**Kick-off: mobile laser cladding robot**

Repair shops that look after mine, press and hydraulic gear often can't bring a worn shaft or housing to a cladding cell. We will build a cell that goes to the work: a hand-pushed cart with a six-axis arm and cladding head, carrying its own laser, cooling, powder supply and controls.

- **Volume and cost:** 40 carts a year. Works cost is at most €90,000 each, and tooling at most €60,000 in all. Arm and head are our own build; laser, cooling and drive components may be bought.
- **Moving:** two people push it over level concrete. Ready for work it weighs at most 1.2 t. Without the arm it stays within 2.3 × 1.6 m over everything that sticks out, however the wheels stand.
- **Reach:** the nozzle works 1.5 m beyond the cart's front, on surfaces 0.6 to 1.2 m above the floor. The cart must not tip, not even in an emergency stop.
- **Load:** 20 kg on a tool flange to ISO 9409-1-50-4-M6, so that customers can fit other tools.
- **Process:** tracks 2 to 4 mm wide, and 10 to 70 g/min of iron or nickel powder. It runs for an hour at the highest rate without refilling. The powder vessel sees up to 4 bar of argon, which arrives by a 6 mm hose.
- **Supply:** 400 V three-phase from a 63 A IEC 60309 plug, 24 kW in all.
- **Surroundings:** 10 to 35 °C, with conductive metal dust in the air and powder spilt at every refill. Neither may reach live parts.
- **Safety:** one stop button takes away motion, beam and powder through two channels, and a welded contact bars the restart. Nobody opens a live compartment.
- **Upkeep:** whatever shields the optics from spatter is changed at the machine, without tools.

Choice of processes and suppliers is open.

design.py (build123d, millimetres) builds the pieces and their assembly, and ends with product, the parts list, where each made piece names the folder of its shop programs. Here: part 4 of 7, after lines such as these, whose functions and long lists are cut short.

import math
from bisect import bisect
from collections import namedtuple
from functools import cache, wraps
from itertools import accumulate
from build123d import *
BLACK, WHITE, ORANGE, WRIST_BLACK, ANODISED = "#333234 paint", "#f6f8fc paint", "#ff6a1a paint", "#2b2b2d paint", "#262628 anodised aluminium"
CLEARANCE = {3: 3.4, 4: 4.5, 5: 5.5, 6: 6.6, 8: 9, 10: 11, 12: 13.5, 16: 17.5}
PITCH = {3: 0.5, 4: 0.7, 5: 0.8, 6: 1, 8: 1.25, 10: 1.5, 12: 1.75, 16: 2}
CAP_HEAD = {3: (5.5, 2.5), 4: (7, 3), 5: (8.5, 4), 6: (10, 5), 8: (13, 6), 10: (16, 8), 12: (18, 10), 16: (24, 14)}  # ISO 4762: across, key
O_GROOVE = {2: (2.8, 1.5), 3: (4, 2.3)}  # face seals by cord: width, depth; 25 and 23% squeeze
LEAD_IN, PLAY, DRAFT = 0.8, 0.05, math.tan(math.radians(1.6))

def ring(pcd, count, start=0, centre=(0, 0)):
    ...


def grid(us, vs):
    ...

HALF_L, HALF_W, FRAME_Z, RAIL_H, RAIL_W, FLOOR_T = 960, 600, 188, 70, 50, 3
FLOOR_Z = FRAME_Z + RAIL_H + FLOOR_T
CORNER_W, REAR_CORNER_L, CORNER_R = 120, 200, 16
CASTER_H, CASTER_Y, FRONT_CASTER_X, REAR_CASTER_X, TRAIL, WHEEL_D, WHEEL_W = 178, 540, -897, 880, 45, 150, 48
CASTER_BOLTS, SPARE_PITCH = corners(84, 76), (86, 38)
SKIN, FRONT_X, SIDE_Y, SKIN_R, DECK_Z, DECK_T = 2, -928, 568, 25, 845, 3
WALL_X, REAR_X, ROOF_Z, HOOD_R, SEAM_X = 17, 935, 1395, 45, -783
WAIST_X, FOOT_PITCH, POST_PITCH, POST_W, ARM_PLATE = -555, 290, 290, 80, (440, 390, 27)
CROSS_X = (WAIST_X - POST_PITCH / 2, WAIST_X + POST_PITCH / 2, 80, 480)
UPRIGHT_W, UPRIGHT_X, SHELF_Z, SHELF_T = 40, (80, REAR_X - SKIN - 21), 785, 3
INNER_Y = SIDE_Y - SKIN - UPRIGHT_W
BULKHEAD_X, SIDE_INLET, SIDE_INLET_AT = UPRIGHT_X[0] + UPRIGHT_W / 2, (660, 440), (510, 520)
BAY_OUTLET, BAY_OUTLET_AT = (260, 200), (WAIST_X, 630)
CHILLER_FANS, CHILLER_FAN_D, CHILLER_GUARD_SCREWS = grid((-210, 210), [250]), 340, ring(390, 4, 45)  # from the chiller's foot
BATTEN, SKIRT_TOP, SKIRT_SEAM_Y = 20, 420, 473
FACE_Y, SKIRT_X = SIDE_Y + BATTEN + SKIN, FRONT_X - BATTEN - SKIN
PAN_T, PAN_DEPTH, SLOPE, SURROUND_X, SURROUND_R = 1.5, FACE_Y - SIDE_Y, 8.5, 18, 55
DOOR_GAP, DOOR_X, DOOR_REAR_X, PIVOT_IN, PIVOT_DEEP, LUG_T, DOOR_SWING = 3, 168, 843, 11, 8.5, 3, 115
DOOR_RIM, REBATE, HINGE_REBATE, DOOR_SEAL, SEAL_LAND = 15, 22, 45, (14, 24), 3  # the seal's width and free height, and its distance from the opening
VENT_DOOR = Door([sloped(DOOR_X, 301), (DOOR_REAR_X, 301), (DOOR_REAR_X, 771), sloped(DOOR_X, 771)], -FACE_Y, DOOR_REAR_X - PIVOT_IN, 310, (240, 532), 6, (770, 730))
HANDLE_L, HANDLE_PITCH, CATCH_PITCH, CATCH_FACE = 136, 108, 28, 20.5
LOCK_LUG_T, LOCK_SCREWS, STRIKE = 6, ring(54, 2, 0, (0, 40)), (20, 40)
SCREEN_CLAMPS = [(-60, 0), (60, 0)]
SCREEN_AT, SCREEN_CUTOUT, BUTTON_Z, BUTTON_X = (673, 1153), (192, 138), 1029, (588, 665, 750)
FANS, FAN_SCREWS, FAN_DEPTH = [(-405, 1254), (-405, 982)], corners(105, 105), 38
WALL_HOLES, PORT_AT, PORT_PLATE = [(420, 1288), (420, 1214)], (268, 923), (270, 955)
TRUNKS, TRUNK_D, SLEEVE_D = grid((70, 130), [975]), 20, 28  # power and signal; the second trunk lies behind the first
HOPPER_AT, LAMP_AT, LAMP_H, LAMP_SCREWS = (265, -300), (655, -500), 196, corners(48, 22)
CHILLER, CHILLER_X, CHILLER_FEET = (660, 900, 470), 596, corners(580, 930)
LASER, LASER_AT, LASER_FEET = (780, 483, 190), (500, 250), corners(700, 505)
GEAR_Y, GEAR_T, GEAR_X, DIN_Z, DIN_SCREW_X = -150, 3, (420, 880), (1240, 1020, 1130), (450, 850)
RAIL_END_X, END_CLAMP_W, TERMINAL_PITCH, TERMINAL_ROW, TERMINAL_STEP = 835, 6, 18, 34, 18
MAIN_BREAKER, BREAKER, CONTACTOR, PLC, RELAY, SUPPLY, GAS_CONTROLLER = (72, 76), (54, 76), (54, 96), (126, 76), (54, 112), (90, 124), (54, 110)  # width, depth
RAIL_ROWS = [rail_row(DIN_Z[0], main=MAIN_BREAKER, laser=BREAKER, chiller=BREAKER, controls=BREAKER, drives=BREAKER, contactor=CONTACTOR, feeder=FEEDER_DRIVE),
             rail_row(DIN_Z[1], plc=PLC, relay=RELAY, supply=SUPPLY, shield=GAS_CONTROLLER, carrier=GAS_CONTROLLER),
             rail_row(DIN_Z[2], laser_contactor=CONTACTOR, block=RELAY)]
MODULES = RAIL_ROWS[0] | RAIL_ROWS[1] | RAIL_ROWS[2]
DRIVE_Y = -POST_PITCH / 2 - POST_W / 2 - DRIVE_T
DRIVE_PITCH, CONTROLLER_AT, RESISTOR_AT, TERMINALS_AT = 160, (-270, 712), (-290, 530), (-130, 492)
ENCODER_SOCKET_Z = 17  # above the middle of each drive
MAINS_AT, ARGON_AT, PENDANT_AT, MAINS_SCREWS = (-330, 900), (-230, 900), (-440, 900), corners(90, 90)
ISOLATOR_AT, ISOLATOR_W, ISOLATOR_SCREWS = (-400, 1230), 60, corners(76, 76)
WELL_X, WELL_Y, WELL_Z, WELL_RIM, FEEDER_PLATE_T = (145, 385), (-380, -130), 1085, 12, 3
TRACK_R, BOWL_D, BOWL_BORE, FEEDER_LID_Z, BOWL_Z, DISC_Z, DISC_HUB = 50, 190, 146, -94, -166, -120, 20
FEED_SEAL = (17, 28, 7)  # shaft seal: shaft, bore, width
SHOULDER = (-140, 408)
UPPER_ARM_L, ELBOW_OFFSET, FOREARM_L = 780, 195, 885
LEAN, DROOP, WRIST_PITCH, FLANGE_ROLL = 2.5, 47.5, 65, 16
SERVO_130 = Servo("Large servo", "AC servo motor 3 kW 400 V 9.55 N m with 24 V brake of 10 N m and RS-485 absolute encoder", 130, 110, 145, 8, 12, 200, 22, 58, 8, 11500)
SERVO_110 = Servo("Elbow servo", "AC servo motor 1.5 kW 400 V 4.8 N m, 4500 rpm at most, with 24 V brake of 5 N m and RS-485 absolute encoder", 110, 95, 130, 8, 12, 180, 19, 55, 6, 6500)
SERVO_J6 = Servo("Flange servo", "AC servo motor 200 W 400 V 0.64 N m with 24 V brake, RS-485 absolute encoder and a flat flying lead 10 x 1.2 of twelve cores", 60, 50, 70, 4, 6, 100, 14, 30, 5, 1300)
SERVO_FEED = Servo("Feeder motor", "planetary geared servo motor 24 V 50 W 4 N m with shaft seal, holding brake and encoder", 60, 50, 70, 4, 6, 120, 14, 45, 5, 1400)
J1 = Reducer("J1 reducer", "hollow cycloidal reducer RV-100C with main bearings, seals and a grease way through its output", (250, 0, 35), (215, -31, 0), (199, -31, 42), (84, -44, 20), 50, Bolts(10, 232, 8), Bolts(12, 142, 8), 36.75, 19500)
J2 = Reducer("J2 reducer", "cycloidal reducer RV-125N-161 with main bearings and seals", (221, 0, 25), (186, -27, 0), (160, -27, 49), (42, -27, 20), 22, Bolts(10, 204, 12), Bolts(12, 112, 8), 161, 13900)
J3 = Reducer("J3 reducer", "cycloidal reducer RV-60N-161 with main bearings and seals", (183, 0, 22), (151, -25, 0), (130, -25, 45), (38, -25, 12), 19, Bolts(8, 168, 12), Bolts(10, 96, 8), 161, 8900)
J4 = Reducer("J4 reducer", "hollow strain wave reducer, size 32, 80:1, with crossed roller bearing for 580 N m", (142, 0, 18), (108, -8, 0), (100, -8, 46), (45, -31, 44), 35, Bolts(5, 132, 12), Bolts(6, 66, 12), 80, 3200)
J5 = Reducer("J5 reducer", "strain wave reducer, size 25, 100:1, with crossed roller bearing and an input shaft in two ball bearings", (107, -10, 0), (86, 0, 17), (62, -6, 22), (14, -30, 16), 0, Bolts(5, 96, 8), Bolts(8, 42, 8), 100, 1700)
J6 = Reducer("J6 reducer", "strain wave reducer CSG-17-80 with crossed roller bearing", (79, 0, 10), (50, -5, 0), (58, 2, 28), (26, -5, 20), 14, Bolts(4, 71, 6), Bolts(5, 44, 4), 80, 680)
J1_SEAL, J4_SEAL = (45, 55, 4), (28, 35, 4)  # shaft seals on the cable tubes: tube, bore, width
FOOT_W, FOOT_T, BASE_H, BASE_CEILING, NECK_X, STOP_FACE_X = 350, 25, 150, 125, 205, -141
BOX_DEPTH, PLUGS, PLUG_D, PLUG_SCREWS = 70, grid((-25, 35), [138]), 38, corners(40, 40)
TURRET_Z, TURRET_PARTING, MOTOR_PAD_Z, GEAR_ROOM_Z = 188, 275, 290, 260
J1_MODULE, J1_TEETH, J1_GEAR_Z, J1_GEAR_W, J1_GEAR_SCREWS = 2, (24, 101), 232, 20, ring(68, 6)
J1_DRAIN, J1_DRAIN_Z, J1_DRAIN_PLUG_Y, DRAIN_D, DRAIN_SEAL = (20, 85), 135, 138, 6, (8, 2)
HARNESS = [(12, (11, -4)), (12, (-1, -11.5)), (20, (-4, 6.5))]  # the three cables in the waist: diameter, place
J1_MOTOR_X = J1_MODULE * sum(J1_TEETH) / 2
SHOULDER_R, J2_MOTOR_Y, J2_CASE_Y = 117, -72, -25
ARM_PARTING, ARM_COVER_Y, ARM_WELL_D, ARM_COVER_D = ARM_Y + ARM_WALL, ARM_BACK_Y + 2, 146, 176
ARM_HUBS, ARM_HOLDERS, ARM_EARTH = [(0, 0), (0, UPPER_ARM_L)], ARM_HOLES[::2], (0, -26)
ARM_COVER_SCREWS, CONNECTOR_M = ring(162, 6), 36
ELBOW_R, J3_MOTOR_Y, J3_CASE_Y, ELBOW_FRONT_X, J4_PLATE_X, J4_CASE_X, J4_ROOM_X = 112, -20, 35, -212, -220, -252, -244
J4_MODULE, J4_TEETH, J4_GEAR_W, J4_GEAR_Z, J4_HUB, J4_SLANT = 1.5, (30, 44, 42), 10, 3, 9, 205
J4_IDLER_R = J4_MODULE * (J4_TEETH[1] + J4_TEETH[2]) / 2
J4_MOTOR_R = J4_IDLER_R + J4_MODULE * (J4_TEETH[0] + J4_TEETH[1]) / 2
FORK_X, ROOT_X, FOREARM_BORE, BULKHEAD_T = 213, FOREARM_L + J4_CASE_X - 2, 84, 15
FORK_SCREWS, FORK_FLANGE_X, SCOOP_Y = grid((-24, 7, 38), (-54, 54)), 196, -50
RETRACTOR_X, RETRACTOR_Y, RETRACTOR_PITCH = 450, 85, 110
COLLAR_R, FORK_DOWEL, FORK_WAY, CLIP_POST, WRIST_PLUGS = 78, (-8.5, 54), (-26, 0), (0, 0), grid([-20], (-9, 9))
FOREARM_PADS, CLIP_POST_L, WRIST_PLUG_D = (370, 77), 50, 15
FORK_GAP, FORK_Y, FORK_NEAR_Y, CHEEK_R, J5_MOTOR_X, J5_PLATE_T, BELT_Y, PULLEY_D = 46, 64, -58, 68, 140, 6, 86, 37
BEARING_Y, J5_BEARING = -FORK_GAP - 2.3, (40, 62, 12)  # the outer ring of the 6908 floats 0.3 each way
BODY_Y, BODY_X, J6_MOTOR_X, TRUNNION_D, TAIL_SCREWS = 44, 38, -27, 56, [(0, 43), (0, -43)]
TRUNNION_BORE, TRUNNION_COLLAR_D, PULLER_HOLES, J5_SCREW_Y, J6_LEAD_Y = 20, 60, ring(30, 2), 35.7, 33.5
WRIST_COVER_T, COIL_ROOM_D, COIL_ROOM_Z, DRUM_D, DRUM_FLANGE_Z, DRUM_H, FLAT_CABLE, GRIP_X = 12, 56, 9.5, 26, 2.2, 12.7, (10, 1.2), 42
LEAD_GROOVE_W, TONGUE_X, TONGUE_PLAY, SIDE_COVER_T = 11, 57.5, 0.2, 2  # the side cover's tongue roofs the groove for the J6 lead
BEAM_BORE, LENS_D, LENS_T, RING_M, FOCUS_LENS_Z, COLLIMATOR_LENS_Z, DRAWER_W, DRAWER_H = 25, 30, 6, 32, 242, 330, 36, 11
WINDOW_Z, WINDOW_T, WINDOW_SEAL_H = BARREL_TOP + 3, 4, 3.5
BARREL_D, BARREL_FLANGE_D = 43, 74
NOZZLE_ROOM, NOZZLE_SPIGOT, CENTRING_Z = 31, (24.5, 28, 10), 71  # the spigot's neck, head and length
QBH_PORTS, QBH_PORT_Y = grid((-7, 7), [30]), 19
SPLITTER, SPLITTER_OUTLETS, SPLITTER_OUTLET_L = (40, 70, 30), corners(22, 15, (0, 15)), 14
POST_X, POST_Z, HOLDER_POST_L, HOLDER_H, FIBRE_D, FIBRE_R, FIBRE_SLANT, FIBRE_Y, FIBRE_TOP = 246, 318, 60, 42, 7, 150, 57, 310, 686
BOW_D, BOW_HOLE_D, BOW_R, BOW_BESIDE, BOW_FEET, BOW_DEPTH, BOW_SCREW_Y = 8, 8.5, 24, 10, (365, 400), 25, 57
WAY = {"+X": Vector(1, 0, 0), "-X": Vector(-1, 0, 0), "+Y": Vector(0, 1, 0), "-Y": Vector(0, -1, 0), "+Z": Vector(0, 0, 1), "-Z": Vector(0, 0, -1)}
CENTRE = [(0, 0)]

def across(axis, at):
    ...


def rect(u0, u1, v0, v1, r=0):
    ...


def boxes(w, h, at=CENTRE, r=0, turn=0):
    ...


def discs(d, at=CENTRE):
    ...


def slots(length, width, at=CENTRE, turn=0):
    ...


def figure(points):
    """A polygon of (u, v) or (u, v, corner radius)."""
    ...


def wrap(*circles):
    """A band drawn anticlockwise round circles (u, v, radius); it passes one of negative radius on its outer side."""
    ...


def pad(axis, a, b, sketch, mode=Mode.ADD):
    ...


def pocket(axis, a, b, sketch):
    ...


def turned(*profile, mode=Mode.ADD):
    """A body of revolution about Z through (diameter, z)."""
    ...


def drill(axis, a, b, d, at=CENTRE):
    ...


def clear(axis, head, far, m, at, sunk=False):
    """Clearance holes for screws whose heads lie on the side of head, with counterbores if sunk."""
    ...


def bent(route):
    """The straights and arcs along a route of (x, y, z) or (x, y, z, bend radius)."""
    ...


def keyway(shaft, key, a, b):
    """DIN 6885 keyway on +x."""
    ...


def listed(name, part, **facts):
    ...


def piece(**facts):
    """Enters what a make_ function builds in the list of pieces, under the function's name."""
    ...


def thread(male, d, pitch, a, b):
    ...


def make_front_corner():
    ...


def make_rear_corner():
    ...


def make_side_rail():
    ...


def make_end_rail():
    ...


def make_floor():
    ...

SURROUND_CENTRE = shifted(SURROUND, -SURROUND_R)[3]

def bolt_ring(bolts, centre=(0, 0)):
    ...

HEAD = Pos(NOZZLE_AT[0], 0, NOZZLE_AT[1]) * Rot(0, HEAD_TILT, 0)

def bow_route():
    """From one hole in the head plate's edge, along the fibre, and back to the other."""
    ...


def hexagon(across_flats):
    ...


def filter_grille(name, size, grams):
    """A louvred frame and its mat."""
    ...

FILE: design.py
@piece(bought="slit cable clamp insert for a 40 mm bore, three cables", material="rubber NBR", finish="black rubber", grams=16)
def make_cable_clamp():
    with BuildPart() as p:
        turned((0, -15), (39, -15), (40.6, -12), (40.6, 0), (44, 0), (44, 2), (0, 2))
        for d, at in HARNESS:
            drill("Z", -15, 2, d, [at])
    return p.part


@piece(bought="self-adhesive slit grip for a flat cable 10 x 1.2", material="rubber NBR", finish="black rubber", grams=2)
def make_cable_grip():  # holds the outer end of the J6 lead's coil in the fork's groove
    high = FORK_Y + COIL_ROOM_Z + SCOOP_Y
    with BuildPart() as p:
        pad("Z", 0, high, rect(0, 8, -5.5, 5.5))
        pocket("Z", 3, high, rect(0, 8, -FLAT_CABLE[1] / 2, FLAT_CABLE[1] / 2))
    return p.part


@piece(bought="self-adhesive sponge rubber strip 6 x 5", material="rubber EPDM", finish="black rubber")
def make_tongue_seal():  # squeezed to 4 between the side cover's tongue and the round cover, it keeps powder out of the wrist
    with BuildPart() as p:
        pad("Z", 0, 5, rect(0, 6, -LEAD_GROOVE_W / 2, LEAD_GROOVE_W / 2))
    return p.part


@piece(bought="inline plug and socket 15 mm, keyed, shielded, 4 poles of 400 V 6 A and 8 signal poles", material="PA6", finish="black plastic", grams=28)
def make_wrist_plug():  # on the flying leads of the J5 and J6 motors
    d = WRIST_PLUG_D
    with BuildPart() as p:
        turned((0, -24), (9, -24), (d, -18), (d, 26), (9, 32), (0, 32))
    return p.part


@piece(bought="twin clip for 15 mm connectors", material="PA6", finish="black plastic", grams=5)
def make_plug_clip():
    with BuildPart() as p:
        pad("Z", 0, 6, wrap((*CLIP_POST, 7), *[(*at, 10) for at in WRIST_PLUGS[::-1]]))
        drill("Z", 0, 6, WRIST_PLUG_D, WRIST_PLUGS)
        clear("Z", 6, 0, 5, [CLIP_POST])
    return p.part


@cache
def tapping_screw(d, length):
    with BuildPart() as p:
        turned((0, -length), (0.7, -length), (d, 0.8 * d - length), (d, 0), (1.9 * d, 0), (1.9 * d, 0.5 * d), (1.3 * d, 0.8 * d), (0, 0.8 * d))
    return listed(f"Tapping screw {d}x{length}", p.part, bought=f"TAPPING {d}x{length}")


@cache
def dowel(d, length):
    with BuildPart() as p:
        turned((0, 0), (0.8 * d, 0), (d, d / 10), (d, length - d / 10), (0.8 * d, length), (0, length))
    return listed(f"Dowel {d}x{length}", p.part, bought=f"ISO2338 {d}x{length}")


@cache
def bearing(number, bore, outside, width, split, name=None):
    rings, bought = [], name or f"BEARING {number}"
    for side, a, b in (("inner", bore, split), ("outer", split + 0.1, outside)):
        with BuildPart() as p:
            turned((a, 0), (b, 0), (b, width), (a, width))
        rings.append(listed(f"Bearing {number} {side}", p.part, bought=bought, material="bearing steel 100Cr6", finish="steel"))
    return rings


@cache
def e_clip(groove):
    outside, thick, mouth = {5: (11, 0.7, 4.1), 8: (16, 1, 6.5)}[groove]
    with BuildPart() as p:
        pad("Z", 0, thick, discs(outside) - discs(groove) - rect(0, outside, -mouth / 2, mouth / 2))
    return listed(f"E clip {groove}", p.part, bought=f"DIN6799 {groove}")


@piece(bought="INSERT M4x8")
def make_insert():
    with BuildPart() as p:
        turned((4, -8), (5, -8), (5, 0), (4, 0))
    return p.part


@cache
def standoff(m, length):
    """Male-female hexagon spacer standing on z = 0."""
    stud = m if m < 5 else 2 * m
    with BuildPart() as p:
        pad("Z", 0, length, hexagon(CAP_HEAD[m][0]))
        pad("Z", -stud, 0, discs(m))
        drill("Z", length, length - 2.2 * m, m)
    return listed(f"Standoff M{m}x{length}", p.part, bought=f"hexagon standoff M{m} x {length}, male and female", material="steel", finish="blackened steel",
                  threads=[thread(True, m, PITCH[m], (0, 0, 0), (0, 0, -stud)), thread(False, m, PITCH[m], (0, 0, length), (0, 0, length - 2.2 * m))])


@cache
def gland(m, cable):
    with BuildPart() as p:
        pad("Z", 0, 5, hexagon(m + 4))
        turned((0, -12), (m, -12), (m, 0), (m, 5), (m + 2, 5), (m + 2, 0.6 * m), (cable + 4, 0.8 * m), (0, 0.8 * m))
        drill("Z", -12, m, cable + 0.5)
    return listed(f"Gland M{m}", p.part, bought=f"cable gland M{m} x 1.5", material="PA6", finish="black plastic", threads=[thread(True, m, 1.5, (0, 0, 0), (0, 0, -12))])


def bulkhead_connector(m):
    with BuildPart() as p:
        pad("Z", 0, 5, hexagon(m + 4))
        turned((0, -22), (m - 2, -22), (m - 2, -12), (m, -12), (m, 5), (m + 2, 5), (m + 2, 22), (m - 8, 30), (0, 30))
    return p.part


@piece(bought="bulkhead connector M36 x 1.5, keyed, 14 poles of 400 V 13 A and 27 signal poles, with its plug", material="aluminium", finish="black plastic", grams=160, threads=[thread(True, CONNECTOR_M, 1.5, (0, 0, 0), (0, 0, -12))])
def make_arm_connector():  # contacts of size 16 for power and size 20 for signals
    return bulkhead_connector(CONNECTOR_M)


@piece(bought="bulkhead connector M32 x 1.5, keyed, 19 poles, 24 V 3 A, with its plug", material="aluminium", finish="black plastic", grams=120, threads=[thread(True, 32, 1.5, (0, 0, 0), (0, 0, -12))])
def make_pendant_socket():
    return bulkhead_connector(32)


@piece(bought="bulkhead connector M20 x 1.5, keyed, sealed, 8 poles, 24 V 10 A, with its plug", material="aluminium", finish="black plastic", grams=50, threads=[thread(True, 20, 1.5, (0, 0, 0), (0, 0, -12))])
def make_feeder_socket():
    return bulkhead_connector(20)

@piece(bought="rotary switch-disconnector IEC 60947-3, 4 poles, 400 V 63 A, with padlockable handle", material="PA6 V0", finish="#c0281e plastic", grams=450)
def make_isolator():  # drawn switched on, in one piece
    with BuildPart() as p:
        pad("Z", -75, 0, boxes(ISOLATOR_W, ISOLATOR_W, r=3))
        pad("Z", 0, 6, boxes(92, 92, r=6))
        pad("Z", 6, 18, discs(66))
        pad("Z", 18, 38, slots(66, 16, turn=90))
        drill("X", -8, 8, 8.5, [(20, 27)])  # for the padlock
        clear("Z", 6, 0, 4, ISOLATOR_SCREWS)
    return p.part


@piece(bought="appliance inlet IEC 60309, 3P+N+E, 400 V 63 A", material="PA6 V0", finish="#c0281e plastic", grams=600)
def make_mains_inlet():
    with BuildPart() as p:
        pad("Z", 0, 6, boxes(110, 110, r=8))
        turned((0, -30), (70, -30), (70, 0), (82, 6), (82, 80), (70, 80), (70, 14), (0, 14))
        pad("Z", 14, 70, discs(8, ring(36.5, 5)))
        clear("Z", 6, 0, 5, MAINS_SCREWS)
    return p.part


@piece(bought="bulkhead push-in fitting M12 x 1 for 6 mm hose", material="brass", finish="chrome", grams=20, threads=[thread(True, 12, 1, (0, 0, 0), (0, 0, -20))])
def make_argon_inlet():
    with BuildPart() as p:
        pad("Z", 0, 8, hexagon(17))
        pad("Z", -20, 0, discs(12))
        drill("Z", -20, 8, 6)
    return p.part


@piece(bought="four-way powder splitter with a push-in inlet for 6 mm hose and four compression outlets for 6 mm PTFE hose in stainless braid", material="aluminium", finish=ANODISED, grams=260, threads=[thread(False, 6, 1, (0, 0, 0), (0, 0, 12))])
def make_powder_splitter():
    width, length, high = SPLITTER
    with BuildPart() as p:
        pad("Z", 0, high, boxes(width, length, r=4))
        drill("Z", 0, 12, 6)
        end = -length / 2 - SPLITTER_OUTLET_L
        pad("Y", end, 4 - length / 2, discs(9, SPLITTER_OUTLETS))
        for at in SPLITTER_OUTLETS:
            pad("Y", end + 2, end + 10, Pos(*at) * hexagon(11))
        drill("Y", end, end + 12, 6, SPLITTER_OUTLETS)
    return p.part


@cache
def lock_nut(m, pitch):
    with BuildPart() as p:
        pad("Z", 0, 5, hexagon(m + 5) - discs(m))
    return listed(f"Lock nut M{m}", p.part, bought=f"lock nut M{m} x {pitch}", material="PA6", finish="black plastic", threads=[thread(False, m, pitch, (0, 0, 0), (0, 0, 5))])


@cache
def servo(s):
    """Stator housing, brake, encoder and rotor; the flange bears on z = 0, the shaft looks along +z with its key on +x."""
    stator_end, brake_end, core = -0.6 * s.length, -0.78 * s.length, 0.45 * s.size
    with BuildPart() as stator:
        pad("Z", -s.flange, 0, boxes(s.size, s.size, r=0.15 * s.size))
        pad("Z", stator_end, -s.flange, boxes(s.size, s.size) & boxes(s.pcd - CAP_HEAD[s.bolt][0] - 2, s.pcd - CAP_HEAD[s.bolt][0] - 2, turn=45))
        pad("Z", 0, 3, discs(s.pilot - PLAY))
        clear("Z", 0, -s.flange, s.bolt, ring(s.pcd, 4, 45))
        drill("Z", 3, stator_end, s.shaft + 2 * PLAY)
        drill("Z", -s.flange - 6, stator_end + 6, core + 1)
    with BuildPart() as brake:
        turned((s.shaft + 2 * PLAY, stator_end), (0.9 * s.size, stator_end), (0.9 * s.size, brake_end), (s.shaft + 2 * PLAY, brake_end))
    with BuildPart() as encoder:
        turned((0, -s.length), (0.66 * s.size, -s.length, 4), (0.7 * s.size, brake_end), (s.shaft + 2 * PLAY, brake_end), (s.shaft + 2 * PLAY, brake_end - 11), (0, brake_end - 11))
        if s is SERVO_J6:  # the lead leaves an angled outlet toward the flange
            pad("Y", 0.3 * s.size, J6_LEAD_Y + 3.5, boxes(10, 14, [(0, -0.88 * s.length)], 3))
        else:  # the large motors' socket, or the outlet of a flying lead
            pad("Y", 0.3 * s.size, 0.46 * s.size, discs(0.13 * s.length if s.size > 60 else 10, [(0, -0.88 * s.length)]))
    with BuildPart() as rotor:
        pad("Z", brake_end - 10, s.reach, discs(s.shaft))
        pad("Z", stator_end + 6 + PLAY, -s.flange - 6 - PLAY, discs(core))
        shoulder = DISC_Z - DISC_HUB - BOWL_Z if s is SERVO_FEED else 0
        if shoulder:
            pad("Z", 3 + PLAY, shoulder, discs(FEED_SEAL[0]))
        pad("Z", max(8, shoulder + 1), s.reach - 2, rect(0, s.shaft / 2 + 0.4 * s.key, -s.key / 2, s.key / 2))
    shares = {"stator": (stator, 0.6, "#222224 paint"), "brake": (brake, 0.15, "#222224 paint"), "encoder": (encoder, 0.05, "black plastic"), "rotor": (rotor, 0.2, "steel")}
    return [listed(f"{s.name} {name}", p.part, bought=s.text, material="steel", finish=finish, grams=round(share * s.grams)) for name, (p, share, finish) in shares.items()]


@cache
def reducer(r):
    """Case, output and input; each is shut in the one before by the collar of its bearing."""
    def collared(d, a, b, at, play=0):
        pad("Z", a - play, b + play, discs(d + 2 * play))
        pad("Z", at - 2 - play, at + 2 + play, discs(d + 5 + 2 * play))

    main, inner, (_, back, face) = (r.flange[1] + r.flange[2]) / 2 + (12 if r is J5 else 0), r.output[1] + 5, r.output
    rooms = []
    for ring_of, at in ((r.output, main), (r.input, inner)):
        with BuildPart() as room:
            collared(*ring_of, at, PLAY)
        rooms.append(room.part)
    with BuildPart() as case:
        pad("Z", r.flange[1], r.flange[2], discs(r.flange[0]))
        pad("Z", r.pilot[1], r.pilot[2], discs(r.pilot[0] - PLAY))
        add(rooms, mode=Mode.SUBTRACT)
        clear("Z", r.flange[2], r.flange[1], r.bolts.m, bolt_ring(r.bolts), sunk=r is J1)
    with BuildPart() as output:
        collared(r.output[0] - PLAY, back, face, main)
        add(rooms[1], mode=Mode.SUBTRACT)
        drill("Z", face, face - 2.4 * r.taps.m, r.taps.m, bolt_ring(r.taps))
        if r in (J1, J4):
            drill("Z", back, face, r.bore)
        if r is J1:
            drill("Z", back, face, DRAIN_D, [(J1_DRAIN[0], -J1_DRAIN[1])])
    with BuildPart() as shaft:
        collared(*r.input, inner)
        end = r.input[1]
        if r is J1:
            pad("Z", end - 4, end, discs(J1_SEAL[1] - PLAY))
            drill("Z", end, end + 14, 6, J1_GEAR_SCREWS)
        if r in (J4, J5):
            key = 6 if r is J4 else 5
            pad("Z", end + 2, end + 18, rect(0, r.input[0] / 2 + 0.4 * key, -key / 2, key / 2))
        if r.bore:
            drill("Z", end - 4, r.input[2], r.bore)
        if r in (J2, J3, J6):
            keyway(r.bore, {J2: SERVO_130, J3: SERVO_110, J6: SERVO_J6}[r].key, end, r.input[2])
    taps = [thread(False, r.taps.m, PITCH[r.taps.m], (*c, face), (*c, face - 2.4 * r.taps.m)) for c in bolt_ring(r.taps)]
    gear_taps = [thread(False, 6, 1, (*c, end), (*c, end + 14)) for c in J1_GEAR_SCREWS if r is J1]
    case_share = 0.575 if r is J5 else 0.375
    shares = {"case": (case, case_share, []), "output": (output, 0.975 - case_share, taps), "input": (shaft, 0.025, gear_taps)}
    return [listed(f"{r.name} {name}", p.part, bought=r.text, material="steel", finish="#2a2a2c paint", grams=round(share * r.grams), threads=threads) for name, (p, share, threads) in shares.items()]


PULLEY_SCREW_Z = -8.75


@piece(bought="timing pulley HTD 5M, 24 teeth, bore 14 with keyway and set screw hole", material="aluminium", finish="aluminium", grams=45, threads=[thread(False, 3, 0.5, (0, 13, PULLEY_SCREW_Z), (0, 7, PULLEY_SCREW_Z))])
def make_pulley():
    teeth = 24
    with BuildPart() as p:
        turned((14, -11.5), (26, -11.5), (26, -6), (42, -6), (42, -5), (PULLEY_D, -5), (PULLEY_D, 5), (42, 5), (42, 6), (14, 6))
        drill("Z", -5, 5, 3.2, ring(PULLEY_D - 1, teeth, 180 / teeth))
        keyway(14, 5, -11.5, 6)
        drill("Y", 0, 13, 3, [(0, PULLEY_SCREW_Z)])
    return p.part


@piece(bought="timing belt HTD 400-5M-9", material="rubber", finish="black rubber", grams=14)
def make_belt():
    with BuildPart() as p:
        pad("Y", -4.5, 4.5, wrap((0, 0, PULLEY_D / 2 + 1.7), (J5_MOTOR_X, 0, PULLEY_D / 2 + 1.7)))
        pocket("Y", -4.5, 4.5, wrap((0, 0, PULLEY_D / 2), (J5_MOTOR_X, 0, PULLEY_D / 2)))
    return p.part


@piece(bought="urethane bumper 40 x 24 with M8 stud", material="TPU", finish="#d9b115 plastic", grams=45, threads=[thread(True, 8, 1.25, (0, 0, 0), (0, 0, -8))])
def make_bumper():
    with BuildPart() as p:
        turned((0, -8), (8, -8), (8, 0), (40, 0), (38, 24, 7), (0, 24))
    return p.part


def holder(bore):
    with BuildPart() as p:
        turned((0, -8), (6, -8), (6, 0), (18, 0), (14, HOLDER_H - bore / 2 - 1), (0, HOLDER_H - bore / 2 - 1))
        pad("X", -8, 8, discs(bore + 10, [(0, HOLDER_H)]) - discs(bore, [(0, HOLDER_H)]))
    return p.part


HOLDER_THREAD = [thread(True, 6, 1, (0, 0, 0), (0, 0, -8))]


@piece(bought="hinged conduit holder with M6 stud, whose rib grips a 28 mm jointed sleeve", material="PA6", finish="black plastic", grams=40, threads=HOLDER_THREAD)
def make_hose_holder():
    return holder(SLEEVE_D)


@piece(bought="hinged cable holder with M6 stud, for a 35 mm bundle", material="PA6", finish="black plastic", grams=45, threads=HOLDER_THREAD)
def make_harness_holder():
    return holder(35)


@piece(bought="hexagon reducing standoff 60 long, M8 male and M6 female", material="steel", finish="blackened steel", grams=70,
       threads=[thread(True, 8, 1.25, (0, 0, 0), (0, 0, -12)), thread(False, 6, 1, (0, 0, HOLDER_POST_L), (0, 0, HOLDER_POST_L - 12))])
def make_holder_post():
    with BuildPart() as p:
        pad("Z", 0, HOLDER_POST_L, hexagon(13))
        pad("Z", -12, 0, discs(8))
        drill("Z", HOLDER_POST_L, HOLDER_POST_L - 12, 6)
    return p.part


@piece(bought="retraction unit for a 28 mm sleeve: sliding guide, and a spring reel of 40 N and 250 stroke whose cord pulls a collar on the sleeve", material="PA6-GF30", finish="black plastic", grams=420)
def make_sleeve_retractor():  # drawn pulled in, and in one piece with its collar
    axis, guide = [(0, HOLDER_H)], 22
    with BuildPart() as p:
        pad("Z", 0, 4, slots(RETRACTOR_PITCH + 24, 24))
        pad("Z", 4, HOLDER_H, boxes(2 * guide, 20))
        pad("Z", 4, 26, discs(56, [(0, 36)]))  # the reel
        pad("X", -guide, guide, discs(SLEEVE_D + 14, axis))
        pad("X", -guide - 16, -guide, discs(SLEEVE_D + 10, axis))  # the collar
        drill("X", -guide, guide, SLEEVE_D + 2, axis)
        drill("X", -guide - 16, -guide, SLEEVE_D, axis)
        clear("Z", 4, 0, 6, ring(RETRACTOR_PITCH, 2))
    return p.part


@piece(bought="twin clip for an 8 mm rod and a 7 mm cable", material="PA6", finish="black plastic", grams=2)
def make_fibre_clip():
    fibre = (BOW_BESIDE, 0)
    with BuildPart() as p:
        pad("Z", -6, 6, wrap((0, 0, BOW_D / 2 + 1.5), (*fibre, FIBRE_D / 2 + 1.5)))
        pocket("Z", -6, 6, discs(BOW_D - PLAY) + rect(-BOW_D, 0, 0.4 - BOW_D / 2, BOW_D / 2 - 0.4))
        pocket("Z", -6, 6, discs(FIBRE_D, [fibre]) + rect(BOW_BESIDE, 2 * BOW_BESIDE, 0.5 - FIBRE_D / 2, FIBRE_D / 2 - 0.5))
    return p.part


AXLE_Z = WHEEL_D / 2 - CASTER_H
RIGID, SWIVEL = "rigid caster 150 mm, polyurethane, 500 kg", "swivel caster 150 mm with brake, polyurethane, 500 kg"


def caster_plate():
    pad("Z", -5, 0, boxes(115, 100, r=10))
    clear("Z", -5, 0, 10, CASTER_BOLTS)


def caster_legs(top, trail):
    y = WHEEL_W / 2
    for side in (-1, 1):
        pad("Y", side * (y + 2), side * (y + 6), figure([(-32, top), (32, top), (trail + 26, AXLE_Z), (trail - 26, AXLE_Z)]) + discs(52, [(trail, AXLE_Z)]))
        pad("Y", side * (y + PLAY), side * (y + 12), Pos(trail, AXLE_Z) * hexagon(19))
    pad("Y", -y - 2, y + 2, discs(12, [(trail, AXLE_Z)]))


def wheel():
    y = WHEEL_W / 2
    with BuildPart() as p:
        turned((12.1, -y), (40, -y), (46, 6 - y), (112, 6 - y), (118, -y), (WHEEL_D, -y, 9), (WHEEL_D, y, 9), (118, y), (112, y - 6), (46, y - 6), (40, y), (12.1, y))
    return p.part


@piece(bought=RIGID, material="steel", finish=BLACK, grams=1200)
def make_rigid_fork():
    with BuildPart() as p:
        caster_plate()
        caster_legs(-5, 0)
    return p.part


@piece(bought=RIGID, material="cast iron", finish="#2a2a2a plastic", grams=1900)
def make_front_wheel():
    return wheel()


@piece(bought=SWIVEL, material="steel", finish=BLACK, grams=600)
def make_swivel_plate():
    with BuildPart() as p:
        caster_plate()
        turned((0, -5), (78, -5), (78, -17), (40.1, -17), (40.1, -13), (60.1, -13), (60.1, -8), (0, -8))
    return p.part


@piece(bought=SWIVEL, material="steel", finish=BLACK, grams=1300)
def make_swivel_fork():
    with BuildPart() as p:
        turned((0, -8 - PLAY), (60, -8 - PLAY), (60, -13 + PLAY), (40, -13 + PLAY), (40, -20), (0, -20))
        pad("Z", -24, -19, boxes(64, WHEEL_W + 12))
        caster_legs(-24, TRAIL)
        pad("Y", -16, 16, figure([(30, -20), (96, -20), (122, -32), (166, -32), (166, -36), (120, -36), (95, -24), (30, -24)]))  # the brake pedal, drawn released and in one with the fork
    return p.part


@piece(bought=SWIVEL, material="cast iron", finish="#2a2a2a plastic", grams=1900)
def make_rear_wheel():
    return wheel()


FAN = "axial fan 120 x 38 with brushless motor, 24 V 6 W"


@piece(bought=FAN, material="PBT-GF30", finish="#3c3c3e plastic", grams=200)
def make_fan_frame():
    with BuildPart() as p:
        pad("Z", 0, FAN_DEPTH, boxes(120, 120, r=6) - discs(115))
        pad("Z", 0, 3, discs(40) + boxes(118, 5) + boxes(5, 118))
        turned((0, 3), (8, 3), (8, 20), (14, 20), (14, 24), (0, 24))
        clear("Z", 0, FAN_DEPTH, 4, FAN_SCREWS)
    return p.part


@piece(bought=FAN, material="PBT-GF30", finish="black plastic", grams=90)
def make_fan_rotor():
    with BuildPart() as p:
        turned((8.1, 5), (42, 5), (42, 33, 3), (0, 33), (0, 24 + PLAY), (14.1, 24 + PLAY), (14.1, 20 - PLAY), (8.1, 20 - PLAY))
        with PolarLocations(0, 7):
            with Locations(Pos(36, 0, 19) * Rot(42, 0, 0)):
                Box(36, 32, 1.6)
    return p.part


SCREEN = "touch panel 7 inch, 24 V 7 W"


@piece(bought=SCREEN, material="ABS", finish="black plastic", grams=550, threads=[thread(False, 4, 0.7, (*c, -34), (*c, -24)) for c in SCREEN_CLAMPS])
def make_screen_case():
    with BuildPart() as p:
        pad("Z", 0, 6, boxes(210, 150, r=3))
        pad("Z", -34, 0, boxes(SCREEN_CUTOUT[0] - 0.2, SCREEN_CUTOUT[1] - 0.2, r=2))
        pocket("Z", 3, 6, boxes(132, 88))
        drill("Z", -34, -24, 4, SCREEN_CLAMPS)
    return p.part


@piece(bought=SCREEN, material="glass", finish="#626365 plastic", grams=60)
def make_screen_glass():
    with BuildPart() as p:
        pad("Z", 3, 5.5, boxes(132, 88))
    return p.part


@piece(bought="panel clamp for a 7 inch touch panel", material="steel", finish="zinc steel", grams=70)
def make_screen_clamp():
    with BuildPart() as p:
        pad("X", -10, 10, rect(-74, 74, -36, -PAN_T) - rect(-72, 72, -34, 0))
        clear("Z", -36, -34, 4, CENTRE)
    return p.part


BUTTON_THREAD = [thread(True, 22, 1, (0, 0, 0), (0, 0, -14))]


def button(*head):
    with BuildPart() as p:
        turned((0, -44), (20, -44), (20, -14), (22, -14), (22, 0), *head)
    return p.part


@piece(bought="emergency stop button 22 mm, two opening contacts, 24 V 3 A", material="PA6", finish="#f02024 plastic", grams=60, threads=BUTTON_THREAD)
def make_stop_button():
    return button((29, 0), (29, 8), (20, 8), (20, 16), (40, 18), (40, 30, 6), (0, 32))


@piece(bought="reset push button 22 mm, 24 V 3 A", material="PA6", finish="white plastic", grams=30, threads=BUTTON_THREAD)
def make_reset_button():
    return button((26, 0), (24, 3), (17, 3), (17, 5), (0, 5))


@piece(bought="key switch 22 mm, 24 V 3 A", material="zinc", finish="chrome", grams=70, threads=BUTTON_THREAD)
def make_key_switch():
    return button((29, 0), (29, 10), (22, 16), (0, 16))


@piece(bought="magnetic door catch 40 N", material="PA6", finish="white plastic", grams=25)
def make_door_catch():
    with BuildPart() as p:
        pad("Z", -3, 0, rect(-20, 20, 22, 37))
        pad("Z", -15, -3, rect(-9, 9, CATCH_FACE, 37))
        clear("Z", -3, 0, 3, ring(CATCH_PITCH, 2, 0, (0, 29)))
    return p.part


@piece(bought="magnetic guard lock, 500 N while powered and 100 N without, with two-channel door sensor, 24 V 6 W", material="PA6-GF30", finish="#e8c820 plastic", grams=260)
def make_guard_lock():
    with BuildPart() as p:
        pad("Z", -4, 0, rect(-34, 34, 32, 48))
        pad("Z", -30, -4, rect(-20, 20, 22, 48))
        pad("Z", -28, -8, rect(-20, 20, STRIKE[0], 22))
        pocket("Z", -4, 0, slots(8, CLEARANCE[5], LOCK_SCREWS, 90))
    return p.part


@piece(bought="LED signal stick, red, amber and green, 24 V 3 W", material="PC", finish="white plastic", grams=30)
def make_lamp_stick():
    with BuildPart() as p:
        pad("Z", 0, LAMP_H - 20, discs(11.9))
    return p.part


def appliance(size, feet):
    length, width, high = size
    pad("Z", 0, high, boxes(length, width, r=6))
    pad("Z", 0, 3, boxes(40, 40, feet, 4))
    clear("Z", 3, 0, 6, feet)


@piece(bought="water chiller 400 V 5 kW, 12 kW of cooling in two circuits, with flow and temperature switches", material="steel", finish="#d8dadc paint", grams=150000)
def make_chiller():
    with BuildPart() as p:
        appliance(CHILLER, CHILLER_FEET)
        pocket("X", CHILLER[0] / 2 - 8, CHILLER[0] / 2, discs(CHILLER_FAN_D, CHILLER_FANS))  # condenser fans
        for side in (-1, 1):  # air inlets, behind their own gauze
            pocket("Y", side * CHILLER[1] / 2, side * (CHILLER[1] / 2 - 4), boxes(540, 24, grid([0], range(80, 420, 32))))
    return p.part


@piece(bought="water-cooled fibre laser 4 kW, 1080 nm, 400 V 12 kW, 19 inch case, with a 0.6 mm QBH fibre of NA 0.1 for bends of 150 radius", material="aluminium", finish="#26282c paint", grams=80000)
def make_laser():
    with BuildPart() as p:
        appliance(LASER, LASER_FEET)
        pad("X", -LASER[0] / 2 - 20, -LASER[0] / 2, discs(30, [(PORT_AT[0] - LASER_AT[1], PORT_AT[1] - SHELF_Z - SHELF_T), (-110, 60), (-160, 60)]))  # fibre outlet, water
    return p.part


@cache
def wall_unit(name, text, width, depth, grams, encoder_socket=False):
    """A book-shaped case that hangs on z = 0 by two screws."""
    with BuildPart() as p:
        pad("Z", 0, 3, boxes(width, DRIVE_PITCH + 14, r=3))
        pad("Z", 3, depth, boxes(width, DRIVE_PITCH - 18))
        pocket("Z", depth - 8, depth, boxes(12, 26, grid([0], (-44, -10, 44))))  # sockets
        if encoder_socket:
            pocket("Z", depth - 8, depth, boxes(12, 16, [(0, ENCODER_SOCKET_Z)]))
        clear("Z", 3, 0, 5, ring(DRIVE_PITCH, 2, 90))
    return listed(name, p.part, bought=text, material="aluminium", finish="#54585c plastic", grams=grams)


@piece(bought="DIN rail EN 60715 35 x 7.5", material="steel", finish="zinc steel", grams=140)
def make_din_rail():
    x0, x1 = GEAR_X[0] + 15, GEAR_X[1] - 15
    with BuildPart() as p:
        pad("X", x0, x1, figure([(-17.5, 7.5), (-12.5, 7.5), (-12.5, 1), (12.5, 1), (12.5, 7.5), (17.5, 7.5), (17.5, 6.5), (13.5, 6.5), (13.5, 0), (-13.5, 0), (-13.5, 6.5), (-17.5, 6.5)]))
        clear("Z", 1, 0, 5, grid(DIN_SCREW_X, [0]))
    return p.part


def rail_foot(width):
    """The two latches that hook behind the lips of a 35 mm DIN rail."""
    pocket("X", -width, width, figure([(-17.5, 7.5), (-17.5, 6.5), (-17, 6.5), (-17, 5.5), (-17.5, 2), (17.5, 2), (17, 5.5), (17, 6.5), (17.5, 6.5), (17.5, 7.5)]))
    pocket("Z", 2, 16, boxes(width, 2, [(0, -20), (0, 20)]))  # frees the latches


@piece(bought="push-on DIN rail end clamp, 6 wide, with clamping spring", material="PA6 V0", finish="grey plastic", grams=8)
def make_end_clamp():
    with BuildPart() as p:
        pad("Z", 2, 35, boxes(END_CLAMP_W, 50))
        rail_foot(END_CLAMP_W)
    return p.part


@cache
def rail_unit(name, text, size, grams, finish="#d5d7d2 plastic"):
    """A device that clips on a 35 mm DIN rail, with a row of finger-safe terminals above and below."""
    width, depth = size
    shoulder = depth - TERMINAL_STEP
    with BuildPart() as p:
        pad("Z", 2, shoulder, boxes(width, 90))
        pad("Z", shoulder, depth, boxes(width, 45))
        rail_foot(width)
        drill("Z", shoulder - 8, shoulder, 5, grid([(k + 0.5) * TERMINAL_PITCH - width / 2 for k in range(width // TERMINAL_PITCH)], (-TERMINAL_ROW, TERMINAL_ROW)))
    return listed(name, p.part, bought=text + ", clips on DIN rail", material="PA6 V0", finish=finish, grams=grams)


@cache
def trunk_connector(name, text):
    with BuildPart() as socket:
        pad("Z", 0, 4, boxes(50, 50, r=5))
        turned((0, -14), (PLUG_D, -14), (PLUG_D, 0), (42, 4), (42, 52), (0, 52))
        drill("Z", 0, 4, 3.8, PLUG_SCREWS)
    with BuildPart() as plug:
        turned((0, 52), (42, 52), (42, 80), (26, 98), (0, 98))
    bought = f"circular connector MIL-DTL-5015, shell 28, keyed, {text}"
    return [listed(f"{name} socket", socket.part, bought=bought, material="aluminium", finish="#4c4c4e paint", grams=160), listed(f"{name} plug", plug.part, bought=bought, material="aluminium", finish="black plastic", grams=200)]


QBH = "QBH fibre connector with its water jacket for 2 l/min, in a bayonet receiver with M30 x 1 spigot"


@piece(bought=QBH, material="stainless steel", finish="stainless steel", grams=120, threads=[thread(True, 30, 1, (0, 0, 0), (0, 0, -8))])
def make_fibre_receiver():
    with BuildPart() as p:
        turned((16, -8), (30, -8), (30, 0), (48, 0), (48, 12, 2), (30, 14), (30, 22), (19, 22), (19, 2), (16, 2))
    return p.part


@piece(bought=QBH, material="stainless steel", finish="stainless steel", grams=150, threads=[thread(False, 5, 0.8, (x, QBH_PORT_Y, z), (x, QBH_PORT_Y - 5, z)) for x, z in QBH_PORTS])
def make_fibre_connector():
    z = QBH_PORTS[0][1]
    with BuildPart() as p:
        turned((8, 2), (19, 2), (19, 22), (36, 22), (36, 38), (28, 44), (8, 44))
        pad("Y", 0, QBH_PORT_Y, rect(-14, 14, z - 7, z + 7))
        drill("Z", 2, 44, 8)
        pocket("Z", z - 4, z + 4, discs(20) - discs(12) - rect(-2, 2, 0, 12))  # the jacket and its ports
        drill("Y", 0, QBH_PORT_Y, 4, QBH_PORTS)
        drill("Y", QBH_PORT_Y - 5, QBH_PORT_Y, 5, QBH_PORTS)
    return p.part


@cache
def lens(name, text, thick, sag):
    with BuildPart() as p:
        with BuildSketch(Plane.XZ):
            with BuildLine():
                Polyline((0, thick), (0, 0), (LENS_D / 2, 0), (LENS_D / 2, thick), (BEAM_BORE / 2, thick))
                TangentArc((0, thick + sag), (BEAM_BORE / 2, thick), tangent=(1, 0)) if sag else Line((0, thick), (BEAM_BORE / 2, thick))
                if sag:
                    Line((0, thick), (0, thick + sag))
            make_face()
        revolve(axis=Axis.Z)
    return listed(name, p.part, bought=f"fused silica {text}, 30 mm, coated for 1080 nm", material="glass", finish="clear")


@piece(bought="lens retaining ring M32 x 1", material="aluminium", finish=ANODISED, grams=4, threads=[thread(True, RING_M, 1, (0, 0, 0), (0, 0, 5))])
def make_retaining_ring():
    with BuildPart() as p:
        turned((BEAM_BORE + 1, 0), (RING_M, 0), (RING_M, 5), (BEAM_BORE + 1, 5))
    return p.part


@piece(bought="PTFE-coated face seal 26 x 30 x 3.5", material="rubber FKM", finish="white plastic", grams=1)
def make_window_seal():  # holds the window in the drawer, and is squeezed to 3 between the glass and the barrel
    bore, outside, high = BEAM_BORE + 1, LENS_D + 0.2, WINDOW_SEAL_H
    with BuildPart() as p:
        turned((bore, 0), (outside, 0), (outside, high - 0.7), (outside - 1.4, high), (bore + 1, high), (bore, high - 0.5))
    return p.part


FITTING_THREAD = [thread(True, 5, 0.8, (0, 0, 0), (0, 0, -4))]


@piece(bought="swivel push-in elbow M5 with sealing ring, for 6 mm hose", material="brass", finish="chrome", grams=12, threads=FITTING_THREAD)
def make_hose_elbow():
    with BuildPart() as p:
        turned((0, -4), (5, -4), (5, 0), (11, 0), (11, 6), (9, 6), (9, 13), (0, 13))
        pad("Y", -6, 16, discs(12, [(0, 13)]))
        drill("Z", -4, 13, 2.5)
        drill("Y", -1, 16, 6, [(0, 13)])
    return p.part


@piece(bought="push-in fitting M5 with sealing ring, for 6 mm hose", material="brass", finish="#2a9fe0 plastic", grams=7, threads=FITTING_THREAD)
def make_hose_fitting():
    with BuildPart() as p:
        turned((2.5, -4), (5, -4), (5, 0), (12, 0), (12, 13), (13, 13), (13, 16), (6, 16), (6, 4), (2.5, 4))
    return p.part


@piece(bought="compression fitting M5 with copper seal, for 6 mm PTFE hose in stainless braid, 260 C", material="stainless steel", finish="stainless steel", grams=10, threads=FITTING_THREAD)
def make_compression_fitting():
    with BuildPart() as p:
        turned((0, -4), (5, -4), (5, 0), (9, 0), (9, 16), (0, 16))
        for z in (0, 8):
            pad("Z", z, z + 6, hexagon(11))
        drill("Z", -4, 4, 2.5)
        drill("Z", 4, 16, 6)
    return p.part


@piece(bought="swivel compression elbow M5 with copper seal, for 6 mm PTFE hose in stainless braid, 260 C", material="stainless steel", finish="stainless steel", grams=16, threads=FITTING_THREAD)
def make_compression_elbow():
    with BuildPart() as p:
        turned((0, -4), (5, -4), (5, 0), (11, 0), (11, 6), (9, 6), (9, 13), (0, 13))
        pad("Y", -6, 16, discs(10, [(0, 13)]))
        pad("Y", 8, 15, Pos(0, 13) * hexagon(11))
        drill("Z", -4, 13, 2.5)
        drill("Y", -1, 16, 6, [(0, 13)])
    return p.part


@piece(bought="bleed valve M5 with sealing ring and knurled cap", material="brass", finish="nickel", grams=8, threads=FITTING_THREAD)
def make_bleed_valve():  # lets the air out of the collimator's water way
    with BuildPart() as p:
        turned((0, -4), (5, -4), (5, 0), (7, 0), (7, 11), (11, 11), (11, 17), (9, 18), (0, 18))
        pad("Z", 0, 6, hexagon(10))
    return p.part


UNION_L = 14  # beyond the tube's end


@piece(bought="compression union, 5 mm tube to 6 mm PTFE hose in stainless braid, 260 C", material="stainless steel", finish="stainless steel", grams=11)
def make_powder_union():
    with BuildPart() as p:
        turned((4.95, -10), (8, -10), (8, UNION_L), (6, UNION_L), (6, 4), (3, 4), (3, 0), (4.95, 0))
        for z in (-10, -1, 8):
            pad("Z", z, z + 6, hexagon(10) - discs(8))
    return p.part


@piece(bought="knurled thumb screw DIN 464 M4 x 12", material="stainless steel", finish="stainless steel", grams=8, threads=[thread(True, 4, 0.7, (0, 0, 0), (0, 0, -12))])
def make_thumb_screw():
    with BuildPart() as p:
        turned((0, -12), (4, -12), (4, 0), (8, 0), (8, 6), (16, 6), (16, 9.5), (0, 9.5))
    return p.part


@cache
def sealed_plug(name, m, length):
    with BuildPart() as p:
        turned((0, -length), (m, -length), (m, 0), (m + 5, 0), (m + 5, 4), (0, 4))
        pocket("Z", -3, 4, hexagon({20: 10, 36: 19}[m]))
    return listed(name, p.part, bought=f"screw plug DIN 908 M{m} x 1.5 with seal", material="stainless steel", finish="stainless steel", threads=[thread(True, m, 1.5, (0, 0, 0), (0, 0, -length))])


# ---------------------------------------------------------------- Assembly
Site = namedtuple("Site", "body frame group")
WAIST = Pos(WAIST_X, 0, DECK_Z)
UPPER_ARM = WAIST * Pos(SHOULDER[0], 0, SHOULDER[1]) * Rot(0, LEAN, 0)
ELBOW = UPPER_ARM * Pos(0, 0, UPPER_ARM_L) * Rot(0, -DROOP, 0)
FOREARM = ELBOW * Pos(-FOREARM_L, 0, ELBOW_OFFSET)
WRIST = FOREARM * Rot(0, WRIST_PITCH, 0)
FLANGE = WRIST * Rot(FLANGE_ROLL, 0, 0)
HERE, QUARTER, THREE_QUARTERS = [Location()], [Rot(0, 0, -90)], [Rot(0, 0, -270)]
bodies, joins, order, counts, benches = {"cart": []}, [], [], {}, []


def facing(way, at, points=CENTRE, turn=0):
    """Places on a plane across an axis, each with its z looking that way."""
    plane = across(way[1], at)
    return [Plane(plane.from_local_coords(p), x_dir=plane.x_dir, z_dir=WAY[way]).location * Rot(0, 0, turn) for p in points]


def point(frame, x=0, y=0, z=0):
    return [round(v, 3) for v in (frame * Pos(x, y, z)).position]


def heading(frame, way):
    return [round(v, 5) for v in (Location((0, 0, 0), frame.orientation) * Pos(WAY.get(way, way))).position]


def on(site, place=Location(), body=None):
    return Site(body or site.body, site.frame * place, site.group)


def aside(site, name, way, travel, then=()):
    """The same site on a bench of its own; what is built there then comes in as one, from that way."""
    return Site(site.body, site.frame, (*site.group, (name, (tuple(travel * v for v in heading(site.frame, way)), *then))))

def steps_of(group):
    """The list of steps for a group, after putting in the groups that are finished."""
    while benches and tuple(b[0] for b in benches) != group[:len(benches)]:
        (name, path), steps = benches.pop()
        (benches[-1][1] if benches else order).extend([{"group": name, "steps": steps}, {"put": ["@" + name], "path": [list(move) for move in path]}])
    benches.extend((bench, []) for bench in group[len(benches):])
    return benches[-1][1] if benches else order


def put(part, site, places=HERE, way=None, travel=None, join=None, along=False, then=()):
    """Copies of a piece, entered in their body, their joins and the order of assembly. They come from way, or along their own z; along: in one step with the copy before; then: the rest of the way out."""
    steps, copies = steps_of(site.group), []
    travel = travel or round(min(part.bounding_box().size.Z, 150) + 5)
    for k, place in enumerate(places):
        counts[part.label] = counts.get(part.label, 0) + 1
        name, direction = f"{part.label}-{counts[part.label]}", heading(site.frame, way) if way else heading(site.frame * place, "+Z")
        bodies.setdefault(site.body, []).append(name)
        route = {"path": [[travel * v for v in direction], *map(list, then)]} if then else {"from": direction, "travel": travel}
        if along or k and steps[-1].items() >= route.items():
            steps[-1]["put"].append(name)
        else:
            steps.append({"put": [name], **(route if steps else {})})
        if join:
            how, *others = join
            joins.extend([name, other if isinstance(other, str) else other[k], how] for other in others)
        copies.append(site.frame * place * part)
    return copies


def last(name, count=0):
    """The latest copy of a piece, or the latest few."""
    return [f"{name}-{n + 1}" for n in range(counts[name] - count, counts[name])] if count else f"{name}-{counts[name]}"


def motor_screws(s):
    return facing("-Z", -s.flange, ring(s.pcd, 4, 45))


def in_groove(way, face, cord, points=CENTRE):
    """The place of an O-ring on the floor of its groove in a face that looks that way."""
    return facing(way, face + (cord / 2 - O_GROOVE[cord][1]) * sum(WAY[way]), points)


def case_screws(r):
    return facing("-Z" if r is J5 else "+Z", r.flange[1] if r is J5 else r.flange[2] - (r.bolts.m + 0.5) * (r is J1), bolt_ring(r.bolts))


def lug_heights(door):
    """The faces of the hinge lugs that look at the door, and the way from each to the door."""
    return (door.outline[0][1] - DOOR_GAP, "+Z"), (door.outline[2][1] + DOOR_GAP, "-Z")


def lugs(door):
    return [Pos(door.hinge_x, door.face_y + PAN_T, z - LUG_T * (way == "+Z")) for z, way in lug_heights(door)]


def pivots(door, lift):
    return [facing(way, z + WAY[way].Z * lift, [(door.hinge_x, door.face_y + PIVOT_DEEP)], 90 * WAY[way].Z)[0] for z, way in lug_heights(door)]


def catch_place(door, deeper=0):
    """A lock hangs at the top of the opening in the rebate; the vented door's catch hangs at the top of the door's gap."""
    return Pos(door.catch_x, door.face_y + PAN_T + deeper, door.outline[2][1] + (DOOR_GAP if door is VENT_DOOR else -REBATE))


def strike_place(door):
    """The armature on the door's inner face, under its seal."""
    return facing("+X", door.catch_x - STRIKE[1] / 2, [(PAN_T + STRIKE[0] / 2, door.outline[2][1] - REBATE - 18)])


def clip_places():
    """On the bow's straights beside the fibre, with x toward the fibre."""
    edges = bent(bow_route())
    spots = [(edges[2], edges[2].length - 14), (edges[4], edges[4].length / 2), (edges[6], edges[6].length / 2), (edges[8], 14)]
    return [Plane(edge @ (s / edge.length), x_dir=(edge % 0).cross((edge % 0).cross(WAY["-X"])), z_dir=edge % 0).location for edge, s in spots]


def hinge(name, parent, child, frame, at, way, span=None):
    return {"name": name, "type": "hinge", "on": parent, "moves": child, "at": point(frame, *at), "axis": heading(frame, way), **({"range": span} if span else {})}


def cable(d, finish, *runs):
    """Each run is a site and the points on it, as (x, y, z) or (x, y, z, way)."""
    stops = [(site, p) for site, *points in runs for p in points]
    places = [Vector(point(site.frame, *p[:3])) for site, p in stops]
    through = []
    for k, (site, p) in enumerate(stops):
        before, after = (places[k] - places[k - 1]).normalized() if k else Vector(), (places[k + 1] - places[k]).normalized() if k + 1 < len(stops) else Vector()
        through.append([site.body, list(places[k]), [round(v, 4) for v in Vector(heading(site.frame, p[3])).normalized()] if len(p) > 3 else [round(v, 4) for v in (before + after).normalized()]])
    return {"d": d, "finish": finish, "through": through}


if __name__ == "__main__":
    cart = Site("cart", Location(), ())
    rail_z, rail_y, rail_x, corner_y = FRAME_Z + RAIL_H / 2, HALF_W - RAIL_W / 2 - 2, HALF_L - RAIL_W / 2 - 2, HALF_W - CORNER_W / 2
    sides, post_x, upright_y = (-1, 1), CROSS_X[:2], INNER_Y + UPRIGHT_W / 2
    front_casters, rear_casters = ([Pos(x, s * CASTER_Y, CASTER_H) for s in sides] for x in (FRONT_CASTER_X, REAR_CASTER_X))
    axle, trailing_axle = Pos(0, 0, AXLE_Z) * Rot(90, 0, 0), Pos(TRAIL, 0, AXLE_Z) * Rot(90, 0, 0)
    batten_y, mains_screws = SIDE_Y + BATTEN / 2, [(MAINS_AT[0] + y, MAINS_AT[1] + z) for y, z in MAINS_SCREWS]
    drives = on(cart, facing("-Y", DRIVE_Y)[0])
    switchgear = on(cart, facing("-Y", GEAR_Y)[0])
    on_rail = lambda *names: [Pos(MODULES[name].x, MODULES[name].z) for name in names]
    branch_breaker = rail_unit("Branch breaker", "circuit breaker, 3 poles, 400 V 16 A", BREAKER, 380)
    gas_controller = rail_unit("Gas controller", "argon mass flow controller with shut-off valve and 4 bar relief, 2-30 l/min, 24 V 5 W", GAS_CONTROLLER, 900, "aluminium")
    end_clamps = [Pos(x, z) for row, z in zip(RAIL_ROWS, DIN_Z) for x in (RAIL_END_X + END_CLAMP_W / 2, RAIL_END_X - sum(m.width for m in row.values()) - END_CLAMP_W / 2)]
    fan_screws = [(fy + y, fz + z) for fy, fz in FANS for y, z in FAN_SCREWS]
    far_wall, hood, arm_plate = aside(cart, "far wall", "+Y", 50), aside(cart, "hood", "+Z", 600), on(aside(cart, "arm plate", "+Z", 40), WAIST)
    contactor = rail_unit("Contactor", "contactor, 3 poles, 400 V 32 A, 24 V coil, with mirror contact", CONTACTOR, 540, "#5a5e62 plastic")
    inlet, outlet = filter_grille("Inlet", SIDE_INLET, (1100, 90)), filter_grille("Outlet", BAY_OUTLET, (420, 16))
    from_rear, raised, lowered = ((600, 0, 0),), ((-15, 0, 15), (0, -400, 0)), ((0, 0, -15), (0, -400, 0))
    power_connector, signal_connector = trunk_connector("Power", "22 poles, 400 V 13 A"), trunk_connector("Signal", "37 poles, 24 V 5 A")
    isolator_screws = [(ISOLATOR_AT[0] + y, ISOLATOR_AT[1] + z) for y, z in ISOLATOR_SCREWS]
    centring = [Rot(0, 0, turn) * Pos(BARREL_D / 2 - 0.1, 0, CENTRING_Z) * Rot(0, 90, 0) for turn in range(45, 360, 90)]
    feeder_unit = aside(cart, "feeder", "+Z", 320)
    hopper = on(feeder_unit, Pos(*HOPPER_AT, ROOF_Z + FEEDER_PLATE_T))
    feeder = on(hopper, Pos(0, TRACK_R, 0))
    feeder_lid, bowl = aside(feeder, "feeder lid", "-Z", 30), aside(feeder, "feeder bowl", "-Z", 60)
    feeder_motor = on(bowl, Pos(0, 0, BOWL_Z))
    lamp = aside(on(cart, Pos(*LAMP_AT, ROOF_Z)), "lamp", "+Z", 30)
    fans = [on(cart, place) for place in facing("-X", WALL_X, FANS)]
    near_side, far_side = aside(cart, "near side", "-Y", 80), aside(cart, "far side", "+Y", 40)
    rear, port = aside(cart, "rear panel", "+X", 90), aside(cart, "port plate", "-X", 20)
    black_door = on(aside(cart, "black door", "-Y", 40), Pos(0, -SIDE_Y, 0), "black door")
    vent_door = on(aside(near_side, "vented door", "-Y", 40), Pos(0, -FACE_Y, 0), "vented door")
    control_door = on(aside(near_side, "control door", "-Y", 60), Pos(0, -FACE_Y, 0), "control door")
    handle = lambda door: facing("-Y", 0, [door.handle], 90 - door.lean)
    strip = lambda y: [Pos(SURROUND_CENTRE[0], y * (SIDE_Y + (PAN_DEPTH - PAN_T) / 2), SURROUND_CENTRE[1])]

    arm = aside(Site("cart", WAIST, ()), "arm", "+Z", 60)
    turret = on(arm, body="turret")
    j1 = on(aside(turret, "J1 reducer", "-Z", 90), facing("-Z", TURRET_Z)[0])
    j1_clock = Rot(0, 0, 180 / J1_TEETH[1])
    j1_motor = on(aside(turret, "J1 motor", "+Z", 70), facing("-Z", MOTOR_PAD_Z, [(J1_MOTOR_X, 0)], 180)[0])
    box = on(aside(arm, "connector box", "+X", 30), Pos(NECK_X, 0, 0))
    sockets = on(aside(box, "socket plate", "+X", 20), Pos(BOX_DEPTH, 0, 0))
    j2, j2_motor = on(turret, facing("+Y", J2_CASE_Y, [SHOULDER])[0]), on(turret, facing("+Y", J2_MOTOR_Y, [SHOULDER])[0])
    upper = Site("upper arm", UPPER_ARM, arm.group)
    elbow = Site("elbow", ELBOW, arm.group)
    arm_covers = [on(aside(upper, f"{name} cover", "+Y", 30), Pos(x, ARM_COVER_Y, z)) for name, (x, z) in zip(("lower arm", "upper arm"), ARM_HUBS)]
    elbow_bench = aside(elbow, "elbow", "-Y", 30)
    j3, j3_motor = on(elbow_bench, facing("+Y", J3_CASE_Y)[0]), on(elbow, facing("+Y", J3_MOTOR_Y)[0])
    j4_place = Pos(J4_PLATE_X, 0, ELBOW_OFFSET) * Plane((0, 0, 0), x_dir=(0, *ring(2, 1, J4_SLANT)[0]), z_dir=(-1, 0, 0)).location
    j4_case = on(elbow, j4_place)
    j4_plate = on(aside(elbow, "J4 plate", "-X", 30), j4_place * Pos(0, 0, J4_PLATE_X - ELBOW_FRONT_X))
    j4_motor = aside(Site("elbow", j4_plate.frame * Pos(J4_MOTOR_R, 0, 0) * Rot(0, 0, 180), arm.group), "J4 motor", "-Z", 32, ((0, -120, 0),))
    j4_bench = aside(j4_case, "J4 gear case", "+Z", 100)
    j4_face, j4_teeth = J4_PLATE_X - J4_CASE_X, J4_GEAR_Z + J4_GEAR_W
    j4 = on(aside(j4_case, "J4 reducer", "+Z", 100), Pos(0, 0, j4_face))
    j4_idler = on(j4_bench, Pos(J4_IDLER_R, 0, 0))
    idler_bench = aside(j4_idler, "idler", "-Z", 30)
    forearm = Site("forearm", FOREARM, arm.group)
    fork = aside(forearm, "wrist", "-X", 100)
    plug_clip = on(fork, facing("+X", FORK_X + 5 + CLIP_POST_L)[0])
    wrist = Site("wrist", WRIST, fork.group)
    j5 = on(fork, facing("-Y", FORK_Y)[0])
    j5_bench = aside(fork, "J5 motor", "+Y", 130)
    j5_motor = on(j5_bench, facing("+Y", FORK_Y, [(J5_MOTOR_X, 0)])[0])
    j6, j6_motor = on(wrist, facing("-X", -BODY_X)[0]), on(wrist, facing("-X", J6_MOTOR_X)[0])
    flange_site = Site("flange", FLANGE, fork.group)
    tool = aside(Site("flange", FLANGE, ()), "bracket", "-X", 20)
    head = Site("flange", FLANGE * HEAD, ())
    optics = aside(head, "optics", "-X", 20)
    nozzle = aside(optics, "nozzle", "-Z", 20)
    drawer = aside(optics, "drawer", "-Y", 60)
    inner_6908, outer_6908 = bearing(6908, *J5_BEARING, 47, "deep groove ball bearing 6908-2RS, 40 x 62 x 12")
    inner_6200, outer_6200 = bearing(6200, 10, 30, 9, 16.4, "deep groove ball bearing 6200 C3, 10 x 30 x 9")

    # Screws in the arm and head are of class 12.9 and go in with threadlocker; pressed pins get retaining compound; the reducers' flanges and the arm's covers
    # are bedded in liquid gasket. None of these films is drawn or listed as a join
    assembly = Compound(children=[
        # Chassis, welded in a jig
        *put(make_floor(), cart, [Pos(0, 0, FLOOR_Z - FLOOR_T)]),  # Floor
        *put(make_front_corner(), cart, [Pos(CORNER_W / 2 - HALF_L, s * corner_y, FRAME_Z) for s in sides], "-Z", 80, ("weld", "Floor-1")),  # Front corner
        *put(make_rear_corner(), cart, [Pos(HALF_L - REAR_CORNER_L / 2, s * corner_y, rail_z) * Rot(90 + 90 * s, 0, 0) * Pos(0, 0, -RAIL_H / 2) for s in sides], "-Z", 80, ("weld", "Floor-1")),  # Rear corner
        *put(make_side_rail(), cart, [Pos(CORNER_W - HALF_L, s * rail_y, rail_z) * Rot(0, 90, 0) * Rot(0, 0, 90 * s) for s in sides], "-Z", 80, ("weld", "Floor-1", last("Front corner", 2), last("Rear corner", 2))),  # Side rail
        *put(make_end_rail(), cart, facing("-Y", HALF_W - CORNER_W, [(s * rail_x, rail_z) for s in sides]), "-Z", 80, ("weld", "Floor-1", ["Front corner-1", "Rear corner-1"], ["Front corner-2", "Rear corner-2"])),  # End rail
